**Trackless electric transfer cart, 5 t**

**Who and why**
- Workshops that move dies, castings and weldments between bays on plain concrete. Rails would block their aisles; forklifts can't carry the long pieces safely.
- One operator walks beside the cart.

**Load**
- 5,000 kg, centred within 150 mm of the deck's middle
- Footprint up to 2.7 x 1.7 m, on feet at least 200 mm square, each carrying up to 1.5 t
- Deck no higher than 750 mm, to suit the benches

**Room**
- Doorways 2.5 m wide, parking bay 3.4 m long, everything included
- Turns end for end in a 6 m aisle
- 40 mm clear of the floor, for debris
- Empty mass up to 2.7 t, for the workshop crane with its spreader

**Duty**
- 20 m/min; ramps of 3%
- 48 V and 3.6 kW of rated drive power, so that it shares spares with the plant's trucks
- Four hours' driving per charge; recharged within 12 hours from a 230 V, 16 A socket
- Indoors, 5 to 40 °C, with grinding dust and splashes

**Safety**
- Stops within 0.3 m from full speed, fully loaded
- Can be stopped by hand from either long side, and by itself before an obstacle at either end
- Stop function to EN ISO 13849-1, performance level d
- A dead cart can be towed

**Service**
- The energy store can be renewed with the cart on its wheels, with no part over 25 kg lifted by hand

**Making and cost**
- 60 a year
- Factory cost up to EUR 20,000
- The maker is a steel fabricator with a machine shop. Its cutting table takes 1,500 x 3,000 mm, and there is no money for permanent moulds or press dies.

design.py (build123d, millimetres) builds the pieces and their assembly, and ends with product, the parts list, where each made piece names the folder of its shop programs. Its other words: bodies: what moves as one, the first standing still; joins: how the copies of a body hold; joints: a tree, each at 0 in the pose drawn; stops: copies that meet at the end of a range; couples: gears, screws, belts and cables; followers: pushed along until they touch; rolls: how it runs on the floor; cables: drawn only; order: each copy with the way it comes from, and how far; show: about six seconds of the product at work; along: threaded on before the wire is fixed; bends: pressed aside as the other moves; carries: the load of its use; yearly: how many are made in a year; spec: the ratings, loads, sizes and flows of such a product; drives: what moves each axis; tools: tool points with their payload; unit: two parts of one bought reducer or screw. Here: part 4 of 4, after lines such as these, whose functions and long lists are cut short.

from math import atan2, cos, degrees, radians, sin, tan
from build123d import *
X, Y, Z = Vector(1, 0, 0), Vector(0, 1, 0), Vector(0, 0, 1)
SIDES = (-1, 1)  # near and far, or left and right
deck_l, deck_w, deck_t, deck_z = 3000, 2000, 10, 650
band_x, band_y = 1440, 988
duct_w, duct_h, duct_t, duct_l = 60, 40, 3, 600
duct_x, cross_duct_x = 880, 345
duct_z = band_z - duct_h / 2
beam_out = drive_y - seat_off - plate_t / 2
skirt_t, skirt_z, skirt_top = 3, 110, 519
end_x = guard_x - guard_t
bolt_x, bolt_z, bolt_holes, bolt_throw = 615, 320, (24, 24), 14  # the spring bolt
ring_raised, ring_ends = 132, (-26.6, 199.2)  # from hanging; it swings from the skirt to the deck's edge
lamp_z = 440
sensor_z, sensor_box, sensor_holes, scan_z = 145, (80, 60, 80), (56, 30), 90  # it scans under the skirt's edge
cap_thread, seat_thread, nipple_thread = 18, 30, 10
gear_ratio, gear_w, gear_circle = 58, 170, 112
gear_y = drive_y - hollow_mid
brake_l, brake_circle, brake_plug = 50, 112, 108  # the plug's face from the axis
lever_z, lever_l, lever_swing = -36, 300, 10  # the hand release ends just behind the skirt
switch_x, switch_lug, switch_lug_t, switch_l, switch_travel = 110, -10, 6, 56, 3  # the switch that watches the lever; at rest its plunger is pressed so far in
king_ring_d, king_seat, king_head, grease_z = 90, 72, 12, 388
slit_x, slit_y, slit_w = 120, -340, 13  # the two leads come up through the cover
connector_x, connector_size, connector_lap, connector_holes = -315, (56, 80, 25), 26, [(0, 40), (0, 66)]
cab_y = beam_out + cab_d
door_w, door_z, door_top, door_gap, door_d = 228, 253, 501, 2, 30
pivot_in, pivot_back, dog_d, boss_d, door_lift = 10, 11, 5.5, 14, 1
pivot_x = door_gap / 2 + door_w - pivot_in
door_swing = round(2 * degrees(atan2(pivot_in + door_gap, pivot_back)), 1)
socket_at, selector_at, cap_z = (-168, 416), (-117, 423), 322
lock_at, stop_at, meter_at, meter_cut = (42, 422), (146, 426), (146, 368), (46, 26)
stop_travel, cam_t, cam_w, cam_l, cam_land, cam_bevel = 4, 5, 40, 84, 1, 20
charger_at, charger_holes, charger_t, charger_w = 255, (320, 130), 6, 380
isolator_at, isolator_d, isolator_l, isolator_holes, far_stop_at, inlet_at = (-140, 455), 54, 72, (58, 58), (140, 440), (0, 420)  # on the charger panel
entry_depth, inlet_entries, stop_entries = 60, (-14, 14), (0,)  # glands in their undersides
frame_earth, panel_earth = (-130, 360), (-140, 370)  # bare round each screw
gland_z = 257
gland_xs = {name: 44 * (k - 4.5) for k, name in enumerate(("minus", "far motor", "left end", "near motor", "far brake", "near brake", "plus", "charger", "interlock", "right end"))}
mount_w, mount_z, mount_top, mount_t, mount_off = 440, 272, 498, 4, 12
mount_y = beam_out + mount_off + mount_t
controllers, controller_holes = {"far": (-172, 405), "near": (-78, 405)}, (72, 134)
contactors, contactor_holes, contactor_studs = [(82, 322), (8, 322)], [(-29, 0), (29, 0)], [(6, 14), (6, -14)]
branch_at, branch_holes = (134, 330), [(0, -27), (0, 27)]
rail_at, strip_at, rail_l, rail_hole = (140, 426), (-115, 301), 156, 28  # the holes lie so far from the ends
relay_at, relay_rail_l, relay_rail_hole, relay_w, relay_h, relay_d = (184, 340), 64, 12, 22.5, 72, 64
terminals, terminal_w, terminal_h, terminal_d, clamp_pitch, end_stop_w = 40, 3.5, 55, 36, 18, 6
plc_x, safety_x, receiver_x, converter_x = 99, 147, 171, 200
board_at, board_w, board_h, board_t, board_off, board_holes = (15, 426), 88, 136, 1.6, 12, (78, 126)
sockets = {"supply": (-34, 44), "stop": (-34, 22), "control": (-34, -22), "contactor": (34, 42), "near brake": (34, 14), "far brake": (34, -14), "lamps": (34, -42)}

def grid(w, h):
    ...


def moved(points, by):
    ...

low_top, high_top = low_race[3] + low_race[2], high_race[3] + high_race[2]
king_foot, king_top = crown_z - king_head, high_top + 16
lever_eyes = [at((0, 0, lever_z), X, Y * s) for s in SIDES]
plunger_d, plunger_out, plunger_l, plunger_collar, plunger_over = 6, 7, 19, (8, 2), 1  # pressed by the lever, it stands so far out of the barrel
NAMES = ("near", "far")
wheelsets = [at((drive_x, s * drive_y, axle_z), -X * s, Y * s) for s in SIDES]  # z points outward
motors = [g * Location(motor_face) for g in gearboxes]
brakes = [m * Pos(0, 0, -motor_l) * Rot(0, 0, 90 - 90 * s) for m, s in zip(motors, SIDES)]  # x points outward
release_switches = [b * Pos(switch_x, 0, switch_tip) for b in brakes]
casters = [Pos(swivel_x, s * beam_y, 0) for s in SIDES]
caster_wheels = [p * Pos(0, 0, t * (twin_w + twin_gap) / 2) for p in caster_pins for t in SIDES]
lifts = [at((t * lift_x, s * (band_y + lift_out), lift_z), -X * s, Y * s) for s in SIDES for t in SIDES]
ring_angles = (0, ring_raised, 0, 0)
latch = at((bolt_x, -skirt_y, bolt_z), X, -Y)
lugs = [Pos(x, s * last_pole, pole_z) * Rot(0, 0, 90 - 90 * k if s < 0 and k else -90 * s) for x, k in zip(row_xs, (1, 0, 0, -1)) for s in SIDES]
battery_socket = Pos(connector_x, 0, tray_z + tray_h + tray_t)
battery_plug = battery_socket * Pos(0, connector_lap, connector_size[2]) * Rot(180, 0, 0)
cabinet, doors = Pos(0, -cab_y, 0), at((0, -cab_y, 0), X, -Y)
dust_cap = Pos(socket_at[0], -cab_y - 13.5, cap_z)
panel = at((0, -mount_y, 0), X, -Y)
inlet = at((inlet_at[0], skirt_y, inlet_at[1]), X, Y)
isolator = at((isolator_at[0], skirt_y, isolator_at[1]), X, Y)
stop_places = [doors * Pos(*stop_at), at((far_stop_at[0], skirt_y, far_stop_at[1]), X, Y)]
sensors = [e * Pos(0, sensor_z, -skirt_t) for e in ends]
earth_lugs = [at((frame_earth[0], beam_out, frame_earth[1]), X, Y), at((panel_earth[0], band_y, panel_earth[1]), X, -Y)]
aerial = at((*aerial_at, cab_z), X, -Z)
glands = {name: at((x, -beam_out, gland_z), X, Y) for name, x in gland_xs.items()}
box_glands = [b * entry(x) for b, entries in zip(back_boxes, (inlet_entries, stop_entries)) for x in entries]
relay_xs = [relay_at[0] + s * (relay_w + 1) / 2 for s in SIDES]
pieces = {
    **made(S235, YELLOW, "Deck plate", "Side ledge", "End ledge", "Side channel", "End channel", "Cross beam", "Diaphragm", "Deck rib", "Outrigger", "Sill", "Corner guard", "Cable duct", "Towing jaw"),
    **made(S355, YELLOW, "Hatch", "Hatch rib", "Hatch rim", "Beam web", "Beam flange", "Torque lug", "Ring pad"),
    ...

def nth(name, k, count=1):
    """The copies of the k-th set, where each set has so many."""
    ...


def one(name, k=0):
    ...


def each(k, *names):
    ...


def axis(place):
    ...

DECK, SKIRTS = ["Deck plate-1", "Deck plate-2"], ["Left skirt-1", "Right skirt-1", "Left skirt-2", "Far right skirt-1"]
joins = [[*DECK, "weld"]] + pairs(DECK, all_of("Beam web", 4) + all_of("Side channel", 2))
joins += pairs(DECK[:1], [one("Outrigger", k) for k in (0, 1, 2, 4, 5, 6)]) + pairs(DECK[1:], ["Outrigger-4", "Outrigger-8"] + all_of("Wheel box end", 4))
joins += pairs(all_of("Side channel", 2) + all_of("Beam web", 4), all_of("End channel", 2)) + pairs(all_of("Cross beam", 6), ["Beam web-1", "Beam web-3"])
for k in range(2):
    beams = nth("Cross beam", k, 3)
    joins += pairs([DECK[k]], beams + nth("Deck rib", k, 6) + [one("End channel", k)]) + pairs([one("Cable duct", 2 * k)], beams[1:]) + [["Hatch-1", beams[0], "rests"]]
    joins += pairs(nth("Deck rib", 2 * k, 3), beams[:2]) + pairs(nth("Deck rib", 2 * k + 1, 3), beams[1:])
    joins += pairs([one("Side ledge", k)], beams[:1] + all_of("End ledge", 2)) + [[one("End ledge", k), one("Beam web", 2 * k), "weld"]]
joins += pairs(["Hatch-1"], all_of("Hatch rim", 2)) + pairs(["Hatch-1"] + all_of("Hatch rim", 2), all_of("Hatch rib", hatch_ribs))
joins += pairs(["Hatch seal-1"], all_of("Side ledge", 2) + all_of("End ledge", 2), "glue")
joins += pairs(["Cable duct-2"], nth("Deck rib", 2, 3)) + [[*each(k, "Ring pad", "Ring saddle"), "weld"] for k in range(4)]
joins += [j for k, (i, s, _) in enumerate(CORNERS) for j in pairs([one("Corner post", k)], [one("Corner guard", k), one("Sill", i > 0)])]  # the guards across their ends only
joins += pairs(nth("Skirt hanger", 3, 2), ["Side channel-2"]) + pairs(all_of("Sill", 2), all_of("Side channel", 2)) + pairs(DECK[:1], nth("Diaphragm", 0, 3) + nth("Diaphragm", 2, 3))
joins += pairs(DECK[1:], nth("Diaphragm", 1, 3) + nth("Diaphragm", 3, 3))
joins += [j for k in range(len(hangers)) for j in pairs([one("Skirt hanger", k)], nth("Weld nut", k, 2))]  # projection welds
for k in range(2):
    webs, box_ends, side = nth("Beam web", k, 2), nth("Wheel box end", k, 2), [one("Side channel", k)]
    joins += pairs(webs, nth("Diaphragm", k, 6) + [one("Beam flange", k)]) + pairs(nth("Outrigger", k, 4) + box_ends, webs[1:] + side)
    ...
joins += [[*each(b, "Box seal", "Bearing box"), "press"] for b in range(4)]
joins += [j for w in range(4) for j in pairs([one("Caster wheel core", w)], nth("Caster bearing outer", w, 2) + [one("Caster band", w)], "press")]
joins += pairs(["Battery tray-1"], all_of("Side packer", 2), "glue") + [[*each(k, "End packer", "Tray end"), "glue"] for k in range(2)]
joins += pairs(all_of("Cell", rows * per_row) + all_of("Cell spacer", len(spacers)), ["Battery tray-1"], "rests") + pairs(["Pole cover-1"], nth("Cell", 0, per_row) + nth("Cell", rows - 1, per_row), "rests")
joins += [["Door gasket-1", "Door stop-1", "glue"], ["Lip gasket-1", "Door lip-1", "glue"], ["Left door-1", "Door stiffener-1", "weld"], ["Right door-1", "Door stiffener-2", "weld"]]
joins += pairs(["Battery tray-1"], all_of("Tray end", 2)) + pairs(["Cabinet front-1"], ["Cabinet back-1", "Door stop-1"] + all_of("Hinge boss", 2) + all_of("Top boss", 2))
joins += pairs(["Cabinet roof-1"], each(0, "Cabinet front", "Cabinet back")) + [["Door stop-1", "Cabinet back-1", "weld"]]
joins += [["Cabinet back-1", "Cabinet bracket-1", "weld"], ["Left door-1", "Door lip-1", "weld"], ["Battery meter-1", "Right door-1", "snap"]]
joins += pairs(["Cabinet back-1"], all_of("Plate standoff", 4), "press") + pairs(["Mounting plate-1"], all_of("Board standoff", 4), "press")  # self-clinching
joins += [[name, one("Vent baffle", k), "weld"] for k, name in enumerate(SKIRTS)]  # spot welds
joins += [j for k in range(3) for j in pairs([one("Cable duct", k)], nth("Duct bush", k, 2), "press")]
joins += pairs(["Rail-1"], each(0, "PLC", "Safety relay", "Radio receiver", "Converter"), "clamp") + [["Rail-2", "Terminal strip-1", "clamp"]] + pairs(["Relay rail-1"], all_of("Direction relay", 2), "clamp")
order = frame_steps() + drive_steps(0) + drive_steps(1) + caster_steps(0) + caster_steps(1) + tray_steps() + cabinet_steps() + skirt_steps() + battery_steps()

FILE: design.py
# Supply rails and what hangs on them
#   230 V AC, 8 A: mains inlet -> fused, sealed charger. The inlet's terminals lie in a sealed box, whose glands grip the charger's lead and the two earth wires;
#     these go to a screw of their own on the frame's bracket and on the panel. The far stop's contacts have a box of their own.
#   48 V, 90 A, 132 A peak, 25 mm2: 24 cells, with the 125 A fuse among their links -> battery connector -> two-pole isolator -> contactor 1 -> contactor 2
#     -> two controllers, each limited to 66 A; each controller -> its motor, 2 x 10 mm2. With the isolator off and the mains unplugged, the cabinet is dead.
#   48 V, 30 A, 6 mm2: charger -> fuse 40 A -> input of contactor 1, and charger -> B-.
#   48 V, 3 A: input of contactor 1 -> fuse 5 A -> converter, battery meter, and through the safety relay the controllers' enable and precharge. The selector's "off" shuts the converter down.
#   24 V, 4.5 A: converter -> terminal strip -> PLC, safety relay, radio receiver, relay board, direction relays, both scanners, selector and pendant.
#   Stop chain, two channels in series from the safety relay and back to it; every link is a pair of terminals on the strip, given in brackets:
#     (1) door stop (3) left scanner, bridged by the left direction relay (5) far stop (7) right scanner, bridged by the right direction relay
#     (9) charger's contacts, open while mains is on (11) selector, which picks (13) the pendant's stop or (15) the radio's
#     (17) near release switch (19) far release switch (21). A release switch is closed only while its lever is at rest, so a cart with a brake latched off can't be reset or driven.
#   The rest of the strip: 23 to 26 the reset loop through the selector and both mirror contacts; 27 the coil of contactor 1; 28 and 29 the two direction enables; 30 to 34 +24 V; 35 to 40 0 V.
#   Scanners: each has one fixed field, which is always on and reaches 0.5 m; the loaded cart stops in 0.15 m. Nothing selects or switches a field.
#     A direction relay's NO contacts give both controllers their enable toward that end; its force-guided NC contacts bridge that end's scanner.
#     So no wheel is driven toward an end unless its scanner is in the chain, whatever the PLC does, and a broken wire either stops the cart or withholds the enable.
#     At rest both scanners are bridged: a cart that has stopped before a wall can be reset and backed away, while a start toward the wall opens the chain again. Turning on the spot takes both relays.
#   The safety relay's three contacts: coil of contactor 1; STOP on the relay board, 3 A (K1 -> coil of contactor 2, K2 and K3 -> brake coils); the controllers' enable.
#     A break in the chain opens all three and drops both brakes. They close again only when the chain is whole, both mirror contacts show open contactors, and the selector is pushed and let go.
#     Its 16 terminals take 14 cores: 4 of the chain, 2 of the supply, 2 of the reset loop and 6 of the contacts.
#   PLC: it reads STOP, drops its outputs with it and waits for the controls to be at rest; it closes K1 once the controllers are precharged.
#     Six outputs: K1 to K4 (K4 -> both lamps) and the two direction relays, which it holds until the cart stands. Two analogue outputs, +-10 V: each controller's speed. The motor fans turn with their rotors.
# The cables to the mains inlet, motors, brakes, lamps, sensors and controls hold all their leads, and each is drawn to one of its terminals.
# They end in keyed plugs or ferrules and are tied to the frame; these and the ties aren't drawn
RED, BLACK_PVC, ORANGE, GREY_PVC = "red rubber", "black rubber", "orange rubber", "grey rubber"


def lead(d, finish, *points, start="chassis", moving=0):
    """A cable through corners, which are rounded; its first so many points go with the body that it starts on."""
    points = [Vector(p) for p in points]
    legs = [b - a for a, b in zip(points, points[1:])]
    room = [leg.length / (1 if k in (0, len(legs) - 1) else 2) - 0.5 for k, leg in enumerate(legs)]
    stops = [(points[0], legs[0])]
    for k, (a, b) in enumerate(zip(legs, legs[1:])):
        cut = min(4 * d * tan(radians(a.get_angle(b) / 2)), room[k], room[k + 1])
        stops += [(points[k + 1] - a.normalized() * cut, a), (points[k + 1] + b.normalized() * cut, b)]
    stops.append((points[-1], legs[-1]))
    return {"d": d, "finish": finish, "through": [[start if k < moving else "chassis", p, way.normalized()] for k, (p, way) in enumerate(stops)]}


def terminal(place, x, z, out):
    return (panel * Pos(place[0] + x, place[1] + z, out)).position


def loop(*terminals, out):
    """Out of one terminal toward the doors, across, and into the other."""
    a, b = terminals
    return [a, (a.X, -mount_y - out, a.Z), (b.X, -mount_y - out, b.Z), b]


def through(gland, end, out, dx=0):
    """From a terminal down to a gland and out of the cabinet."""
    return loop(end, glands[gland].position + X * dx, out=out)[:3]


def from_strip(gland, number, out, dx=0):
    """From a terminal of the strip along its lowest row, over the other glands' cables, and down to its own."""
    start, turn, over, _ = loop(strip(number, -1), glands[gland].position + X * dx, out=out)
    return [start, turn, (over[0] - 40, turn[1], start.Z), over]


def lane(gland, y, dx=0):
    return (gland_xs[gland] + dx, -y, gland_z)


def across(gland, y, dx, dz, twin=0):
    """From a gland along its lane, up into the cross duct, and down again to pass under the far beam."""
    x = cross_duct_x + dx
    return [lane(gland, y, twin), (x, -y, 325 + dz), (x, -500, 325 + dz), *[(x, s * (duct_l / 2 + 80), duct_z + dz) for s in SIDES], (x, 490, 355 + dz)]


def from_box(pin, gland, z, dx=0):
    """From a terminal in a back box through a gland, and down to the height z."""
    x, y, top = gland.position + X * dx
    return [pin, (x, y, pin.Z), (x, y, z)]


def to_isolator(entry, x, y, z):
    """From under the far beam at x up to a terminal; the last run across lies at y."""
    end = (isolator * Pos(*entry, -isolator_l)).position
    return [(x, 770, z), (x, y, end.Z), (end.X, y, end.Z), end]


def from_door(d, body, place, depth, end, out, x):
    """From a fitting along the door to its hinge, down beside the hinge, where it twists, and on to the switchgear."""
    y, low, back = 62 - cab_y, door_z + 40, -mount_y - out - 10
    inward = [(x * 0.7, back, low)] * (abs(end.X - x * 0.7) > 45 or end.Z > low + 45)
    return lead(d, GREY_PVC, on_door(place, -depth), (place[0], y, place[1]), (x, y, place[1]), (x, y, low), *inward, (end.X, back, end.Z), end, start=body, moving=5)


on_door = lambda place, out=0: (doors * Pos(*place, out)).position
cord_eye = on_door(socket_at, 2) - Z * 15
minus, plus, drive, signal = ({name: terminal(place, x, z, 58) for name, place in controllers.items()} for x, z in ((-30, -40), (30, -40), (0, -40), (0, 40)))
(main_in, link_in), (main_out, link_out) = ([terminal(place, *stud, 80) for stud in contactor_studs] for place in contactors)
coils = [terminal(place, -15, 0, 76) for place in contactors]
plug = {name: terminal(board_at, *place, board_off - mount_t + board_t) for name, place in sockets.items()}
module = lambda x, dx, row, depth=46: terminal((x, rail_at[1]), dx, 35 * row, depth)
strip = lambda number, row: terminal(strip_at, (number - (terminals + 1) / 2) * terminal_w, clamp_pitch * row, terminal_d)
safety = {name: terminal((safety_x, rail_at[1]), dx, z, 46) for name, dx, z in (("board", -5, 40), ("enable", -5, 29), ("48 V", 5, 29), ("chain", -5, -29), ("supply", 5, -29), ("contactor", 0, -40))}
direction = [{name: terminal((x, relay_at[1]), 0, z, relay_d - 14) for name, z in (("coil", 26), ("contacts", -26))} for x in relay_xs]
charge_in, charge_out, control_in, control_out = (terminal(branch_at, x, z, 24) for x, z in grid(12, 30))
lug_tips = [(p * Pos(36, 0, 6.5)).position for p in lugs]
motor_plugs = [(m * Pos(0, 112, -208)).position for m in motors]
brake_plugs = [[(b * Pos(-r, 0, lever_z)).position for r in (brake_plug + 55, brake_plug)] for b in brakes]

release_leads = [[(p * Pos(0, 0, switch_l + 30)).position + Z * rise for rise in (120, 0)] + [(p * Pos(0, 0, switch_l)).position] for p in release_switches]
inlet_pin = lambda x, z=0: (inlet * Pos(x, z, -34)).position
charger_end = lambda s, dy=0, dz=0: [(s * x, beam_out + 40 + dy, charger_at + dz) for x in (250, 160)]

cables = []
for t, name, finish, tip, end, out, y, dx in ((-1, "minus", BLACK_PVC, lug_tips[0], minus["far"], 110, 615, -18), (1, "plus", RED, lug_tips[6], main_in, 140, 675, 10)):
    into, out_of = ((half * Pos(14 * t, connector_size[1], connector_size[2] / 2)).position for half in (battery_plug, battery_socket))
    x, z, left = t * slit_x, into.Z, connector_x - 85 + 14 * t
    cables += [lead(10, finish, tip, (x, tip.Y, tip.Z), (x, -420, tip.Z), (x, slit_y, z), (x, 10 * t - 250, z), (into.X, 10 * t - 250, z), into),  # battery to plug
               lead(10, finish, out_of, out_of + Y * 100, (left, 330, z), (left, 470, 350), *to_isolator((12 * t, 12), left, 858 - 8 * t, 350)),  # socket to isolator
               lead(10, finish, *through(name, end, out), *across(name, y, dx, -7), *to_isolator((12 * t, -12), cross_duct_x + dx, 858 + 8 * t, 348))]  # cabinet to isolator
for a, b in ((1, 3), (2, 4), (5, 7)):  # from row to row
    back = -Y * (35 if lug_tips[a].Y > 0 else -35)
    cables.append(lead(10, BLACK_PVC, lug_tips[a], lug_tips[a] + back, lug_tips[b] + back, lug_tips[b]))
cables += [lead(10, RED, *loop(*ends_, out=out)) for *ends_, out in ((link_in, link_out, 118), (main_out, plus["near"], 125), (plus["near"], plus["far"], 140))]
cables += [lead(10, BLACK_PVC, *loop(minus["near"], minus["far"], out=125)),
           lead(14, ORANGE, *through("near motor", drive["near"], 104), lane("near motor", 645), (330, -645, 290), motor_plugs[0] - X * 70, motor_plugs[0]),
           lead(14, ORANGE, *through("far motor", drive["far"], 104), *across("far motor", 629, -4, -4), motor_plugs[1] - X * 100, motor_plugs[1]),
           lead(4.5, GREY_PVC, *through("near brake", plug["near brake"], 150, 2.4), lane("near brake", 665, 2.4), (300, -665, gland_z), (300, brake_plugs[0][0].Y, 200), *brake_plugs[0]),
           lead(4.5, GREY_PVC, *through("far brake", plug["far brake"], 100, 2.4), *across("far brake", 657, 20, -7, 2.4), *brake_plugs[1]),
           lead(4.5, GREY_PVC, *from_strip("near brake", 17, 66, -2.4), lane("near brake", 635, -2.4), (300, -635, 245), (330, -gear_y - switch_x, 290), *release_leads[0]),
           lead(4.5, GREY_PVC, *from_strip("far brake", 19, 60, -2.4), *across("far brake", 652, 18, 9, -2.4), *release_leads[1]),
           lead(9, BLACK_PVC, *from_box(inlet_pin(4), box_glands[0], 290), (-250, band_y - entry_depth, 290), *charger_end(-1))]
for t, finish, end, out in ((-1, BLACK_PVC, minus["near"], 140), (1, RED, charge_out, 135)):  # from the charger
    cables.append(lead(4.5, finish, *through("charger", end, out, 2.4 * t), *across("charger", 682 + 3 * t, 3 * t - 12, 9, 2.4 * t), (300 + 3 * t, beam_out + 40 + 3 * t, 300), *charger_end(1, 3 * t, -3)))
far_stop = (stop_places[1] * Pos(0, 0, -44)).position
cables += [lead(4.5, GREY_PVC, *from_strip("interlock", 9, 72, -2.4), *across("interlock", 691, -2, 9, -2.4), (310, beam_out + 40, 308), *charger_end(1, 0, 4)),
           lead(4.5, GREY_PVC, *from_strip("interlock", 5, 84, 2.4), *across("interlock", 686, 4, 9, 2.4), (cross_duct_x + 4, band_y - entry_depth, 325), *from_box(far_stop, box_glands[2], 325)[::-1])]
for t, lug, bends in zip(SIDES, earth_lugs, ([(-30, 890, 312), (-50, 820, frame_earth[1])], [(-55, band_y - 35, 318)])):
    tip = (lug * Pos(20, 0, 2.8)).position
    cables.append(lead(3.5, "#7fb53a rubber", *from_box(inlet_pin(-6, -2 * t), box_glands[1], 315 + 3 * t, -2 * t), *bends, tip + X * 30, tip))
for s, name, sensor, number, out in zip(SIDES, ("left end", "right end"), sensors, (3, 7), (90, 78)):
    lamp, socket = Vector(s * (end_x + skirt_t - 34), 0, lamp_z), (sensor * Pos(0, 0, -sensor_box[2] - 12)).position
    for t, fitting, start in ((-1, lamp, through(name, plug["lamps"], 106 + 3 * s, -2.4)), (1, socket, from_strip(name, number, out, 2.4))):
        x, y = s * (410 + 4 * t), -688 - 3 * t * s
        cables.append(lead(4.5, GREY_PVC, *start, lane(name, -y, 2.4 * t), (x, y, 345), (x, -500, 345), (x + s * 15, -400, duct_z - 5),
                           (x + s * 70, 5 * t, duct_z), (s * 1260, 5 * t, duct_z), fitting - X * s * 70, fitting))
cables += [lead(d, GREY_PVC, *loop(a, b, out=out)) for d, a, b, out in (
    (4.5, main_in, charge_in, 95), (4, main_in, control_in, 93), (4, control_out, module(converter_x, -6, -1, 86), 99), (4, minus["near"], module(converter_x, 6, -1, 86), 121),  # 48 V
    (4, control_out, safety["48 V"], 91), (4, safety["enable"], signal["near"] + X * 8, 113), (4, signal["near"] - X * 8, signal["far"] + X * 8, 71),
    (5, module(converter_x, -6, 1, 86), strip(34, 1), 107), (5, strip(32, 1), plug["supply"], 65), (4, strip(36, 1), module(plc_x, 28, 1), 65),  # 24 V
    (5, strip(1, 1), safety["chain"], 71), (5, strip(23, 1), safety["supply"], 115), (4, strip(27, 1), safety["contactor"], 91), (4, safety["board"], plug["stop"], 139),  # safety relay
    (5, strip(15, 1), module(receiver_x, -2, 1), 127), (5, strip(25, 0), coils[0], 115), (4, strip(38, 0), coils[1] - Z * 5, 89), (4, plug["contactor"], coils[1], 95),  # radio, contactors
    (5.5, strip(4, 0), direction[0]["contacts"], 129), (5.5, strip(8, 0), direction[1]["contacts"], 127), (4, strip(29, 1), signal["near"] + X * 13, 107),  # direction relays and their enables
    (4, module(plc_x, 14, -1), direction[0]["coil"], 65), (4, module(plc_x, 28, -1), direction[1]["coil"], 71),
    (5, module(receiver_x, 6, 1), module(plc_x, 14, 1), 129), (6, module(plc_x, -28, -1), plug["control"], 71), (5, module(plc_x, -28, 1), signal["near"], 119), (5, module(plc_x, -14, 1), signal["far"], 125))]
aerial_lead, aerial_socket = (aerial * Pos(0, 0, -22)).position, module(receiver_x, 0, -1)
cables += [lead(3, BLACK_PVC, aerial_lead, *loop(aerial_lead + Z * 45, aerial_socket, out=85)),
           from_door(5, "right door", stop_at, 44, strip(2, 0), 150, 210), from_door(4, "right door", meter_at, 34, module(converter_x, 0, -1, 86), 110, 202),
           from_door(5, "left door", moved([socket_at], (0, -3))[0], 34, module(plc_x, -14, -1), 135, -200), from_door(5, "left door", moved([socket_at], (0, 3))[0], 34, strip(13, 1), 100, -205),
           from_door(6, "left door", moved([selector_at], (0, 0))[0], 34, strip(11, 0), 90, -210), from_door(4, "left door", moved([selector_at], (0, 6))[0], 34, module(converter_x, 12, -1, 86), 146, -215),
           {"d": 2, "finish": BLACK_PVC, "through": [["left door", cord_eye, -Z], ["dust cap", (dust_cap * Pos(0, 0, 24)).position, -Z]]}]

joints = []
for k, name in enumerate(NAMES):
    joints += [{"name": f"{name} wheel", "type": "hinge", "on": "chassis", "moves": f"{name} wheel", "at": wheelsets[k].position, "axis": Y},
               {"name": f"{name} rotor", "type": "hinge", "on": "chassis", "moves": f"{name} rotor", "at": motors[k].position, "axis": X},
               {"name": f"{name} swivel", "type": "hinge", "on": "chassis", "moves": f"{name} fork", "at": casters[k].position + Z * low_top, "axis": Z},
               {"name": f"{name} release", "type": "hinge", "on": "chassis", "moves": f"{name} brake lever", "at": (brakes[k] * lever_eyes[1]).position, "axis": axis(brakes[k] * lever_eyes[1]),
                "range": [0, lever_swing], "holds_by": each(k, "Brake lever", "Brake magnet")},
               {"name": f"{name} release switch", "type": "slide", "on": "chassis", "moves": f"{name} plunger", "at": release_switches[k].position, "axis": -X, "range": [-plunger_over, switch_travel]}]
joints += [{"name": f"caster {w + 1}", "type": "hinge", "on": f"{NAMES[w // 2]} fork", "moves": f"caster wheel {w + 1}", "at": p.position, "axis": Y} for w, p in enumerate(caster_wheels)]
joints += [{"name": f"ring {k + 1}", "type": "hinge", "on": "chassis", "moves": f"ring {k + 1}", "at": p.position, "axis": X * SIDES[k // 2], "range": [end - a for end in ring_ends],
            "holds_by": each(k, "Lifting ring", "Ring saddle")} for k, (p, a) in enumerate(zip(lifts, ring_angles))]
pivot = lambda s: (s * pivot_x, pivot_back - cab_y, door_z)
joints += [{"name": "right door", "type": "hinge", "on": "chassis", "moves": "right door", "at": pivot(1), "axis": Z, "range": [0, door_swing], "after": {"lock": 90}, "holds_by": "hand"},
           {"name": "left door", "type": "hinge", "on": "chassis", "moves": "left door", "at": pivot(-1), "axis": -Z, "range": [0, door_swing], "after": {"lock": 90, "right door": 90}, "holds_by": "hand"},
           {"name": "dust cap", "type": "hinge", "on": "left door", "moves": "dust cap", "at": cord_eye, "axis": Y, "slack": True},
           {"name": "lock", "type": "hinge", "on": "right door", "moves": "lock", "at": on_door(lock_at), "axis": Y, "range": [0, 90], "holds_by": ["Lock handle-1", "Lock body-1"]},
           {"name": "stop", "type": "slide", "on": "right door", "moves": "stop button", "at": on_door(stop_at), "axis": Y, "range": [0, stop_travel], "holds_by": ["Stop button-1", "Stop switch-1"]},
           {"name": "far stop", "type": "slide", "on": "chassis", "moves": "far stop button", "at": stop_places[1].position, "axis": -Y, "range": [0, stop_travel], "holds_by": ["Stop button-2", "Stop switch-2"]},
           {"name": "isolator", "type": "hinge", "on": "chassis", "moves": "isolator knob", "at": isolator.position, "axis": Y, "range": [0, 90], "holds_by": ["Isolator knob-1", "Isolator-1"]},
           {"name": "spring bolt", "type": "slide", "on": "chassis", "moves": "spring bolt", "at": (latch * Pos(0, 0, 8)).position, "axis": -X, "range": [0, bolt_throw], "holds_by": ["Spring bolt-1", "Spring bolt body-1"]}]

bodies = {"chassis": DECK}
for k, name in enumerate(NAMES):
    bodies |= {f"{name} wheel": each(k, "Axle", "Wheel key", "Gearbox key", "Drive wheel core", "Drive band", "Drive tread", "Axle tab washer", "Axle locknut", "Gearbox output", "End washer", "Axle bolt") + nth("Seal sleeve", k, 2) + nth("Axle bearing inner", k, 2),
               f"{name} rotor": each(k, "Motor rotor", "Gearbox input", "Brake disc", "Motor fan"),
               f"{name} fork": each(k, "Fork crown", "Fork nose", "Kingpin", "Kingpin nipple", "Kingpin ring", "Thrust cone", "Upper cone", "Kingpin tab washer", "Kingpin locknut", "Wheel pin", "Keeper plate")
               + [c for piece, count in (("Fork cheek", 2), ("Inner spacer", 2), ("Outer spacer", 3), ("Caster bearing inner", 4), ("Keeper bolt", 2)) for c in nth(piece, k, count)],
               f"{name} brake lever": [one("Brake lever", k)], f"{name} plunger": [one("Release plunger", k)]}
bodies |= {f"caster wheel {w + 1}": each(w, "Caster wheel core", "Caster band", "Caster tread") + nth("Caster bearing outer", w, 2) for w in range(4)}
bodies |= {f"ring {k + 1}": [one("Lifting ring", k)] for k in range(4)}
bodies |= {"left door": each(0, "Left door", "Door stiffener", "Door lip", "Lip gasket", "Pendant socket", "Selector switch") + nth("Panel nut", 0, 2), "dust cap": ["Dust cap-1"],
           "right door": each(0, "Right door", "Stop switch", "Battery meter", "Lock body") + ["Door stiffener-2"] + nth("Panel nut", 1, 2),
           "lock": each(0, "Lock handle", "Lock cam", "Cam screw"), "stop button": ["Stop button-1"], "far stop button": ["Stop button-2"], "isolator knob": ["Isolator knob-1"], "spring bolt": ["Spring bolt-1"]}

payload = 5000
product = {
    "name": "Trackless electric transfer cart, 5 t",
    "yearly": 60,
    "pieces": pieces,
    "bodies": bodies,
    "joins": joins,
    "joints": joints,
    "stops": [{"joint": f"{side.lower()} door", "at": angle, "between": [f"{side} door-1", other]} for side in ("Left", "Right") for angle, other in ((0, "Door gasket-1"), (door_swing, "Cabinet front-1"))]
    + [{"joint": f"ring {k + 1}", "at": end - a, "between": [one("Lifting ring", k), other]} for k, a in enumerate(ring_angles) for end, other in zip(ring_ends, (SKIRTS[k], DECK[k % 2]))]
    + [{"joint": joint["name"], "at": end, "between": joint["holds_by"]} for joint in joints if isinstance(joint.get("holds_by"), list) and "ring" not in joint["name"].split() for end in joint["range"]],
    "followers": [{"joint": f"{name} release switch", "between": each(k, "Release plunger", "Brake lever"), "toward": 1} for k, name in enumerate(NAMES)],
    "bends": [["Door gasket-1", f"{side} door-1"] for side in ("Left", "Right")],  # a door's hinge edge rolls over the foam as it opens
    "couples": [{"follows": f"{name} rotor", "drive": f"{name} wheel", "ratio": gear_ratio, "between": each(k, "Gearbox input", "Gearbox output"), "unit": True} for k, name in enumerate(NAMES)],
    # 11.5 N m x 58 x 0.92 at the wheel; the peak is the gearbox's rating; 1500 rpm gives 20 m/min.
    # Swinging both loaded casters round from rest takes about 650 N m a wheel at a floor friction of 0.8.
    "drives": [{"joint": f"{name} wheel", "by": each(k, "Motor stator", "Motor rotor"), "rated": 600, "peak": 900, "speed": 155, "brake": True} for k, name in enumerate(NAMES)],
    "rolls": {"along": X, "wheels": [[f"{name} wheel", one("Drive tread", k)] for k, name in enumerate(NAMES)] + [[f"caster {w + 1}", one("Caster tread", w)] for w in range(4)]},
    "tools": [{"on": "Hatch-1", "at": (0, 0, deck_z), "payload_kg": payload}],
    "carries": [{"on": DECK + ["Hatch-1"], "newtons": payload * 9.81}],
    "cables": cables,
    "order": order,
    "show": [{"light": True, "seconds": 0.5}, {"move": {"roll": -800}, "seconds": 2.5}, {"move": {"roll": -550, "near swivel": 180, "far swivel": 180}, "seconds": 1.5},
             {"move": {"roll": 0}, "seconds": 1.8}],
    "spec": {"size": [deck_l, None, deck_z], "grams": 2400000, "volts": 48, "watts": 3600, "run_hours": 4, "loads": [{"joint": "near wheel", "newton_metres": 900}],
             "flows": [{"of": "grease", "bar": 1, "in": c.position + Z * (king_foot + nipple_thread), "out": c.position + Vector(33, 0, grease_z + 4), "bore": 4} for c in casters]},
}
